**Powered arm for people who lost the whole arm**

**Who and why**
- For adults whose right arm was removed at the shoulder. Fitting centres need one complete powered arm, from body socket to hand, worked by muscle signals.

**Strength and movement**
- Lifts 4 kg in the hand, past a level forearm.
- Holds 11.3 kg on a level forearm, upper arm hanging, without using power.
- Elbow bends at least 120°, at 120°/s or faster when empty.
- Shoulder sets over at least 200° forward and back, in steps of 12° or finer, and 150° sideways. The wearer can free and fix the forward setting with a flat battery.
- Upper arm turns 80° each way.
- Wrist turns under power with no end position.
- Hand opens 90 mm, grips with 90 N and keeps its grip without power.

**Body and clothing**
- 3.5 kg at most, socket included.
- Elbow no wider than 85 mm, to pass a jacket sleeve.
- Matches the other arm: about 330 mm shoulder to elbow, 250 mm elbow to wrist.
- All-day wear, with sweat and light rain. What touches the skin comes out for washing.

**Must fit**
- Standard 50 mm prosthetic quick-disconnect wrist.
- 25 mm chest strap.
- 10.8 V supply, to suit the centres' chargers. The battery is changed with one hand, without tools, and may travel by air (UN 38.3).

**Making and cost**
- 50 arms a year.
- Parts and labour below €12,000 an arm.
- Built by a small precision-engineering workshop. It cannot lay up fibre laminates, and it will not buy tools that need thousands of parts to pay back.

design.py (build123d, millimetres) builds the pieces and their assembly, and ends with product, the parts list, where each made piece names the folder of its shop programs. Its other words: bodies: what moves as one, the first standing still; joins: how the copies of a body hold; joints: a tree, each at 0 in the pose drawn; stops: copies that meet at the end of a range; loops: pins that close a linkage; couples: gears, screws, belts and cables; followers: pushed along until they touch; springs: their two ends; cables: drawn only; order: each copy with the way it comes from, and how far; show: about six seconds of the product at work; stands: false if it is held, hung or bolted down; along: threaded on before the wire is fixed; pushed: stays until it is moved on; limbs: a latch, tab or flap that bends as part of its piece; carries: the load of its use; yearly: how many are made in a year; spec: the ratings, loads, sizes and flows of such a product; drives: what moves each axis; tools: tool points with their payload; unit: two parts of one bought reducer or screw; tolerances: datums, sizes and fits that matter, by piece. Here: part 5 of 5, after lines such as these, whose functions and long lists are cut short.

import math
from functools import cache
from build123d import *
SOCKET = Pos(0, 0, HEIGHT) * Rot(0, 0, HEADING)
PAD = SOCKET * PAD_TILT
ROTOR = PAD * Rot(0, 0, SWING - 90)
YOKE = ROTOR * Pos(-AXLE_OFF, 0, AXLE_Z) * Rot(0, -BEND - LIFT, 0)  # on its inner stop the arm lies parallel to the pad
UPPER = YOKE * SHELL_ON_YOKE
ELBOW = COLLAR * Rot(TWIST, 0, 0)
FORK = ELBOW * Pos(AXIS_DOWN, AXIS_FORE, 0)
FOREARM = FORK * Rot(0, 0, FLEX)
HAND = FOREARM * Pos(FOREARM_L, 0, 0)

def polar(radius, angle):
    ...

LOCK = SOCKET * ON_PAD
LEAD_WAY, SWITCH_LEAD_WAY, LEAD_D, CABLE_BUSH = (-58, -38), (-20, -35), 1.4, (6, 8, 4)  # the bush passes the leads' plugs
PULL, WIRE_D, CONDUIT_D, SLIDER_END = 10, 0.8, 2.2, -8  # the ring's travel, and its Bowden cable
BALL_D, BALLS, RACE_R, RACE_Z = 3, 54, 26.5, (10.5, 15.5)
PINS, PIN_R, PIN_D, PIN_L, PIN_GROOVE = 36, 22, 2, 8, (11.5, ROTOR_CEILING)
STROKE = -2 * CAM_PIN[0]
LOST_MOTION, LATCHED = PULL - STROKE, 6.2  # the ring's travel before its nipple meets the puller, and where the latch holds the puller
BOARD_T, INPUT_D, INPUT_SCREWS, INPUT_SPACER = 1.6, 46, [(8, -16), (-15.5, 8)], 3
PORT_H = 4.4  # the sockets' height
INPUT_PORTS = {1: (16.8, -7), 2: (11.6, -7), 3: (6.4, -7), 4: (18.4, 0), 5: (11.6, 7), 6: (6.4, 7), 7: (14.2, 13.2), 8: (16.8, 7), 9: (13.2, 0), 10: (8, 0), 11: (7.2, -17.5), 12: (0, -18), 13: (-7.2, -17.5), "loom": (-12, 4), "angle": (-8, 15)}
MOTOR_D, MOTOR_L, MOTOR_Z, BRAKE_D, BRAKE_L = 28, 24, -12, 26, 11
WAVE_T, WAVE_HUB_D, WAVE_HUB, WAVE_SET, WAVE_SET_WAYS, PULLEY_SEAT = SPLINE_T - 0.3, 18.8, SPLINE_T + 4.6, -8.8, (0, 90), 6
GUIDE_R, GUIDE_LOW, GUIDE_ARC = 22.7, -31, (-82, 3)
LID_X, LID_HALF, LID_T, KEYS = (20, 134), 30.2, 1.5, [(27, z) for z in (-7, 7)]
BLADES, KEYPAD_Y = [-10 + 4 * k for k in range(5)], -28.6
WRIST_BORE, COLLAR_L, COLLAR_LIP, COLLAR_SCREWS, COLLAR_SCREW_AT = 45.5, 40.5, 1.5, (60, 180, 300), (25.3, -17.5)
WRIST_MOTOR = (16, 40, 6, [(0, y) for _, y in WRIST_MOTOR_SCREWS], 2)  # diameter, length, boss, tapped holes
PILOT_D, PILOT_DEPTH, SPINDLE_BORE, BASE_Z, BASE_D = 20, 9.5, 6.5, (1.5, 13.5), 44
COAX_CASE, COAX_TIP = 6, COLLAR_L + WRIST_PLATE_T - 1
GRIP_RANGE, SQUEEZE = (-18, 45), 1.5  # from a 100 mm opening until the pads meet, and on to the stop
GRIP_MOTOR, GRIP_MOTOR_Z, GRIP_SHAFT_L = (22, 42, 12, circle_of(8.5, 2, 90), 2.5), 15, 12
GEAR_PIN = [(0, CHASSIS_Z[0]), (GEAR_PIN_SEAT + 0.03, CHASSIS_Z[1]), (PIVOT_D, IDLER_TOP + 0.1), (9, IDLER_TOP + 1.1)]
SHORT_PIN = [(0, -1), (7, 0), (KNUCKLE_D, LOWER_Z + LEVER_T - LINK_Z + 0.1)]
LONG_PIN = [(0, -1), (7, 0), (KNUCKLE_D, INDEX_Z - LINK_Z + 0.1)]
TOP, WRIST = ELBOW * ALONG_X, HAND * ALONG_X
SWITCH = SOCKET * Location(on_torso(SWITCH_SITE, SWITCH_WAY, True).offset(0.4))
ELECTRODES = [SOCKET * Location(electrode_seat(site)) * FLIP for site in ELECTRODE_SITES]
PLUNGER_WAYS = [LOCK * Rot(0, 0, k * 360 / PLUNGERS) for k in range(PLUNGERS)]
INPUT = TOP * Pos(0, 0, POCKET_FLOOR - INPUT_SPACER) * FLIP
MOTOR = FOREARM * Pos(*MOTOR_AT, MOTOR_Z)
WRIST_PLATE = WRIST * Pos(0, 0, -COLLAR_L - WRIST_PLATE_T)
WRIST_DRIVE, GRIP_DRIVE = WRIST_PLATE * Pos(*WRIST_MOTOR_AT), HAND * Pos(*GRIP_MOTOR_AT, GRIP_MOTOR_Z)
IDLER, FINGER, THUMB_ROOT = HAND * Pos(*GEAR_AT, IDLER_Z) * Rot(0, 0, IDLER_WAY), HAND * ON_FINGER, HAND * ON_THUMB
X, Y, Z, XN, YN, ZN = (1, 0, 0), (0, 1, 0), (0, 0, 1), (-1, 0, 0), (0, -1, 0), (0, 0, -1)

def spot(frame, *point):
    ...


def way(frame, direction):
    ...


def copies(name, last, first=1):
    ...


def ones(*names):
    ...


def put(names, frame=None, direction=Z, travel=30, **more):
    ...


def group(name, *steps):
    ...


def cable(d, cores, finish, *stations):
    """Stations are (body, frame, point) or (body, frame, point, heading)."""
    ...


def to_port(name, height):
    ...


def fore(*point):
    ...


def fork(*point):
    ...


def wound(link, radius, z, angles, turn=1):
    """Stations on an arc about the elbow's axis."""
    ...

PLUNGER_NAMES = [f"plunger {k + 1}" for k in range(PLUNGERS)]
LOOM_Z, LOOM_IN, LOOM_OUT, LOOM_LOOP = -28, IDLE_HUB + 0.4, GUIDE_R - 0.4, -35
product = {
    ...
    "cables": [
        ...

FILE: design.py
        # The loom winds on the idle ear's hub and rolls back along the guide, 28 mm each way; from there on it is fixed, on the side away from the belt
        cable(0.6, 6, "#b5651d plastic", ("elbow", INPUT, (*INPUT_PORTS["loom"], BOARD_T + PORT_H), Z), ("elbow", INPUT, (-18.5, 5, 6), ZN), ("elbow", INPUT, (-18.5, 5, -16), ZN), fork(-30, -23, -18), fork(-20, -20.4, -26.5), fork(-11, -18, LOOM_Z),
              *wound(fork, LOOM_IN, LOOM_Z, (275, 310, 345)), *wound(fore, LOOM_IN, LOOM_Z, [LOOM_LOOP - 10]), (*fore(*polar((LOOM_IN + LOOM_OUT) / 2, LOOM_LOOP), LOOM_Z), (*polar(1, LOOM_LOOP), 0)),
              *wound(fore, LOOM_OUT, LOOM_Z, (LOOM_LOOP - 10, -64, GUIDE_ARC[0]), -1), fore(*polar(25.4, -90), -26), *wound(fore, 26.2, -21, (-78, -55)),
              fore(26.5, -18.6, -17), (*fore(27, -18, -4), Z), fore(28, -16, 8), fore(32, -8, 15), fore(42, -3.5, 16.5), fore(66, -3, 17), fore(80, 2, 17), fore(88.5, 17, 17), fore(101, 23, 17), fore(110, 19.5, 16), fore(116, 16.5, 13), fore(125, 16, 0), fore(129, 12, -16), to_port("loom", PORT_H)),
        cable(2.4, 3, "black rubber", ("forearm", MOTOR, (*polar(MOTOR_D / 2, 20), 20), (*polar(1, 20), 0)), fore(130, 19, 14), to_port("motor", 10)),
        cable(LEAD_D, 5, "grey rubber", ("forearm", MOTOR, (*polar(MOTOR_D / 2, 20), 6), (*polar(1, 20), 0)), fore(131, 17, -12), to_port("hall", PORT_H)),
        cable(LEAD_D, 2, "red rubber", ("forearm", MOTOR, (*polar(BRAKE_D / 2, -10), MOTOR_L + 7), (*polar(1, -10), 0)), fore(130, 11, 22.5), fore(146, 11, 22), to_port("brake", PORT_H)),
        cable(LEAD_D, 4, "grey rubber", ("forearm", FOREARM, (KEYS[0][0] + 3, KEYPAD_Y, 0), Y), fore(31, -22, 0), fore(32, -8.5, 7), fore(42, -3.5, 12.5), fore(68, -3, 13), fore(80, 4, 13.5), fore(88, 17.5, 13.5), fore(101, 23.5, 13.5), fore(110, 20.5, 14), fore(117, 15, 17), fore(125, 11, 19), to_port("keys", PORT_H)),
        # These two leads lie in loops of 150 mm, so that they are plugged with the front shell lifted or the wrist drawn out
        cable(LEAD_D, 2, "grey rubber", ("forearm", WRIST_DRIVE, (0, 0, -WRIST_MOTOR[1]), ZN), fore(160, 17, -6), fore(167, 15, -15), fore(183, 6, -19), fore(198, -5, -18), fore(201, -16, -5), fore(198, -14, 11), fore(182, -3, 18), fore(168, 11, 14), to_port("wrist", 6)),
        cable(LEAD_D, 2, "red rubber", ("forearm", WRIST_PLATE, (0, 0, -COAX_CASE), ZN), fore(186, -1, 6), fore(175, -8, 12), fore(172, -18, 6), fore(182, -19, 3), fore(193, -15, 0), fore(191, -14, -10), fore(177, -16, -11), fore(173, -5, -13), fore(169, 9, -11), to_port("hand", 6)),
        cable(LEAD_D, 2, "red rubber", ("hand", WRIST, (0, 0, BASE_Z[0] + 2), Z), ("hand", HAND, (11, 0, 0), X), ("hand", HAND, (16, 0, -6), ZN), ("hand", HAND, (16, 0, -16), ZN), ("hand", GRIP_DRIVE, (-GRIP_MOTOR[0] / 2, 0, 4 - GRIP_MOTOR[1]))),
    ],
    "order": [
        group("rotor", put("Shoulder rotor"), put(copies("Lock pin", PINS), ROTOR, ZN, 12), put("Rotor bush", ROTOR, ZN, 14)),
        group("cam", put("Cam ring"), put("Cam pin", LOCK, ZN, 8)),
        *(group(name, put(f"Plunger-{k}"), put(f"Plunger pin-{k}", LOCK, ZN, 8)) for k, name in enumerate(PLUNGER_NAMES, 1)),
        group("plate", put("Shoulder plate"), put(copies("Plate dowel", 2), LOCK), put("Plate cable bush", LOCK, ZN)),
        group("puller", put("Puller"), put("Lock magnet", LOCK, XN, 8)),
        group("lock drive", put(["Lock motor", "Lock screw"]), put("Motor plate", LOCK, X, 20), put(copies("Lock motor screw", 2), LOCK, X, 20), put("Lock nut", LOCK, X, 20)),
        group("box", put("Actuator box"), put("Lock sensor", LOCK, ZN, 12), put(["Latch case", "Latch slider"], LOCK, ZN, 16), put("Nipple", path=[way(LOCK, (7, 0, 0)), way(LOCK, (0, 0, -16))]),
              put("Ferrule", LOCK, X, 8), put("Lock spring", path=[way(LOCK, (-2, 0, 0)), way(LOCK, (0, 0, -16))])),
        group("shoulder", put("Shoulder stator"), put("Stator bush", LOCK), *(put(f"@{name}", LOCK) for name in PLUNGER_NAMES), *(put(copies("Ball", BALLS)[k::2], LOCK) for k in (0, 1)),  # the balls are laid in grease
              put("@rotor", LOCK, aside={f"{n}-{k}": way(place, (-2.7, 0, 0)) for k, place in enumerate(PLUNGER_WAYS, 1) for n in ("Plunger", "Plunger pin")}),
              *(put(copies("Ball", 2 * BALLS, BALLS + 1)[k::2], LOCK) for k in (0, 1)), put("Race shim", LOCK), put("Cap ring", LOCK, Z, 40), put("@cam", LOCK, ZN), put("@puller", LOCK, ZN),
              put("@plate", LOCK, ZN), put("@lock drive", LOCK, XN, 25), put("@box", LOCK), put([*copies("Box screw", 2), "Box lug screw"], LOCK),
              put("Friction bush", ROTOR, Y), put("Yoke", YOKE), put("Axle", YOKE, Y, 45), put(copies("Axle pin", 2), YOKE), put("Friction washer", ROTOR), put("Friction screw", ROTOR)),
        group("collar", put("Lamination collar"), put("Strain relief disc", UPPER, XN)),
        group("upper arm", put("Upper arm shell"), put("Humeral plate", UPPER, XN, 110), put("Cable guide", YOKE), put("@collar", UPPER, X)),
        group("wave", put("Input shaft"), put("Wave generator", FOREARM, ZN), *(put(f"Wave set screw-{k}", FOREARM, (*polar(1, a), 0), 10) for k, a in enumerate(WAVE_SET_WAYS, 1)), put("Seal sleeve", FOREARM, ZN), put("Large pulley", FOREARM, ZN),
              put(["Input bearing inner", "Input bearing outer"], FOREARM), put(["Input bearing inner-2", "Input bearing outer-2"], FOREARM, ZN)),
        group("frame", put("Forearm frame"), put("Input seal", FOREARM, ZN), put(copies("Trunnion dowel", 2), FOREARM, ZN)),
        group("trunnion", put("Trunnion"), put("Angle magnet", FOREARM, ZN), put("Loom guide", FOREARM, ZN)),
        group("idle ear", put("Idle ear"), put(["Idle bearing inner", "Idle bearing outer"], FORK)),
        group("motor", put(["Elbow motor", "Elbow rotor"]), put(["Brake coil", "Brake disc"], FOREARM), put(copies("Brake screw", 2), FOREARM), put("Small pulley", FOREARM, ZN)),
        group("control board", put("Control board"), put("Battery contact", FOREARM, YN)),
        group("wrist plate", put("Wrist plate"), put(["Wrist motor", "Wrist motor shaft"], WRIST, ZN), put(copies("Wrist motor screw", 2), WRIST), put("Pinion", WRIST), put("Coaxial plug", WRIST, ZN, 50)),
        group("spindle", put("Wrist spindle"), put("Coupling socket", WRIST), put(copies("Coupling screw", 3), WRIST, ZN), put(["Wrist bearing inner", "Wrist bearing outer"], WRIST, ZN)),
        group("wrist", put("Wrist collar"), put(["Tail bearing inner", "Tail bearing outer"], WRIST, ZN), put("Pinion bush", WRIST, ZN), put(copies("Wrist dowel", 2), WRIST, ZN), put("@spindle", WRIST, Z, 45),
              put("Wrist gear", WRIST, ZN), put("Wrist circlip", WRIST, ZN, in_place="opened"), put("@wrist plate", WRIST, ZN, 50), put(copies("Wrist plate screw", 3), WRIST, ZN)),

        group("front shell", put("Front shell"), put("@wrist", WRIST, Z, 90), *(put(f"Collar screw-{k}", WRIST, (*polar(1, a), 0), 12) for k, a in enumerate(COLLAR_SCREWS, 1))),
        group("elbow", put("Gear housing"), put(["Output bearing inner", "Output bearing outer"], FORK), put("Output hub", FORK), put(copies("Hub dowel", 2), FORK), put("Input shim", FORK, ZN),
              put("Flexspline", FORK, ZN, 35), put("Cup ring", FORK, ZN), put(copies("Cup screw", 6), FORK, ZN, 35), put("Circular spline", FORK, ZN), put(copies("Spline dowel", 2), FORK, ZN), put("@wave", FORK, ZN, 35),
              put("@frame", FORK, ZN), put(copies("Spline screw", 6), FORK, ZN), put("@motor", FORK), put(copies("Motor screw", 4), FORK, ZN),
              put("Belt", in_place="wound"),  # it is laid round the small pulley and slid onto the large one; then the motor is pushed out and its screws are tightened
              put("@trunnion", FORK, ZN), put(copies("Trunnion screw", 4), FORK, ZN), put("@idle ear", FORK, ZN), put("Angle board", FORK, ZN), put(copies("Angle board screw", 2), FORK, ZN),
              put("Drive ear", FORK), put(copies("Hub screw", 4), FORK),
              put("Rear shell", FOREARM, YN, 40), put(copies("Frame screw", 2), FOREARM, YN, 40), put("Keypad", FOREARM, YN), put("@control board", FOREARM, Y, 45), put(copies("Control board screw", 4), FOREARM, Y),
              put("@front shell", FOREARM, Y, 70), put(copies("Shell screw", 4), FOREARM, YN, 45),
              put("Elbow top", FORK, XN), put(copies("Ear dowel", 2), FORK), put(copies("Ear dowel", 4, 3), FORK, ZN), put("Ear screw", FORK), put("Ear screw-2", FORK, ZN),
              put(copies("Board spacer", 2), FORK, XN), put("Input board", FORK, XN), put(copies("Input board screw", 2), FORK, XN),
              put("Outer elbow cover", FORK, Z, 45), put("Inner elbow cover", FORK, ZN, 45)),
        group("idler", put("Idler pinion"), put("Long bush-2", HAND), put("Grip gear", HAND), put("Tolerance ring", HAND), put("Clutch hub", HAND)),
        group("sector", put("Finger sector"), put("Index lever", HAND), put("Long bush", HAND), put("Index pin", HAND)),
        *(group(name.lower(), put(name), put(bush, HAND)) for name, bush in zip(("Finger lever", "Thumb lever", "Thumb stay"), copies("Short bush", 3))),
        group("hand", put("Hand chassis"), put(["Finger pivot", "Thumb pivot"], HAND), put("Short bush-4", HAND), put("Grip pinion", HAND),
              put("@sector", HAND), put("@thumb stay", HAND), put("@idler", HAND), put("Gear pin", HAND), put("Pinion bridge", HAND), put(["Grip motor", "Grip motor shaft"], HAND, ZN), put(copies("Grip motor screw", 2), HAND),
              put("Gear guard", HAND), put(copies("Guard screw", 2), HAND), put("@finger lever", HAND, ZN, 45), put("@thumb lever", HAND, ZN, 45),
              put("Thumb link", HAND, ZN, 45), put(["Long pin", "Short pin"], HAND, ZN, 60), put("Finger core", FINGER, X, 55), put("Thumb core", THUMB_ROOT, X, 40),
              put("Hand base", HAND, XN), put("Hand cable bush", HAND, XN), put(copies("Chassis screw", 2), HAND, XN), put("Coupling plug", HAND, XN), put(copies("Coupling screw", 6, 4), HAND, XN), put("Coaxial socket", HAND, XN),
              put("Back of hand", HAND, YN, 40), put("Palm", HAND, Y, 40), put("Inner hand screw", HAND, Y), put("Inner hand screw-2", HAND, YN)),
        put("Socket frame"), put(copies("Mounting sleeve", 4), PAD), put("@shoulder", PAD, Z, 40), put("Mounting ring", PAD, ZN, 150), put(copies("Mounting screw", 4), PAD, ZN, 150),
        put(copies("Socket board washer", 2), PAD, ZN, 150), put("Socket board", PAD, ZN, 150), put(copies("Socket board screw", 2), PAD, ZN, 150),
        *(put(f"Electrode-{k}", place, Z, 15) for k, place in enumerate(ELECTRODES, 1)), put("Liner", SOCKET, ZN, 150, in_place="opened"), put(["Pull switch", "Pull slider"], SWITCH, Z, 8), put("Pull ring", in_place="threaded"),
        put("@upper arm", YOKE, X, 45), put(copies("Yoke screw", 6), YOKE), put("@elbow", ELBOW, X), put("Front clamp", ELBOW, Y, 40), put("Rear clamp", ELBOW, YN, 40), put(copies("Clamp screw", 2), ELBOW, YN),
        put("@hand", HAND, X), put("Glove", in_place="opened"),  # it is rolled on over the hand
        put("Battery", FOREARM, YN), put("Battery cover", FOREARM, YN, turn={"at": spot(FOREARM, LID_X[0], -31, 0), "axis": way(FOREARM, ZN), "angle": 12}),
    ],
    "show": [{"move": dict(zip(("lock", "pull ring", "puller", "swing", "abduction", "twist", "elbow", "wrist", "grip"), pose)), "seconds": seconds} for *pose, seconds in (
        (STROKE, 0, STROKE, 0, 35, 0, 0, 0, 0, 0.8),
        (0, 0, LATCHED, -50, 35, 20, -60, -90, GRIP_RANGE[0], 1.1),
        (STROKE, 0, STROKE, -50, 35, 20, -60, -90, 15, 0.4),
        (0, 0, 0, -50, 35, 20, -60, -90, GRIP_RANGE[1], 0.7),
        (0, 0, 0, -50, 35, -25, 55, 0, GRIP_RANGE[1], 1),
        (0, PULL, STROKE, -50, 35, 0, 0, 60, 0, 0.8),
        (0, 0, LATCHED, 0, 35, 0, 0, 0, 0, 0.7), (0, PULL, STROKE, 0, 20, 0, 0, 0, 0, 0.3), (0, 0, 0, 0, 0, 0, 0, 0, 0, 0.7))],
    "carries": [{"on": ones("Hand chassis"), "newtons": 111, "way": way(FOREARM, YN)}],  # 11.3 kg on the locked elbow
    "tolerances": {name: {"features": [{"at": [d / 2, 0, end - 1], "size": "h6"}]} for name, (d, end) in (("Gear pin", GEAR_PIN[1]), ("Short pin", SHORT_PIN[2]), ("Long pin", LONG_PIN[2]))},  # only their press fits keep these pins in
    "stands": False,
    "spec": {"grams": 3000, "volts": 10.8},
}
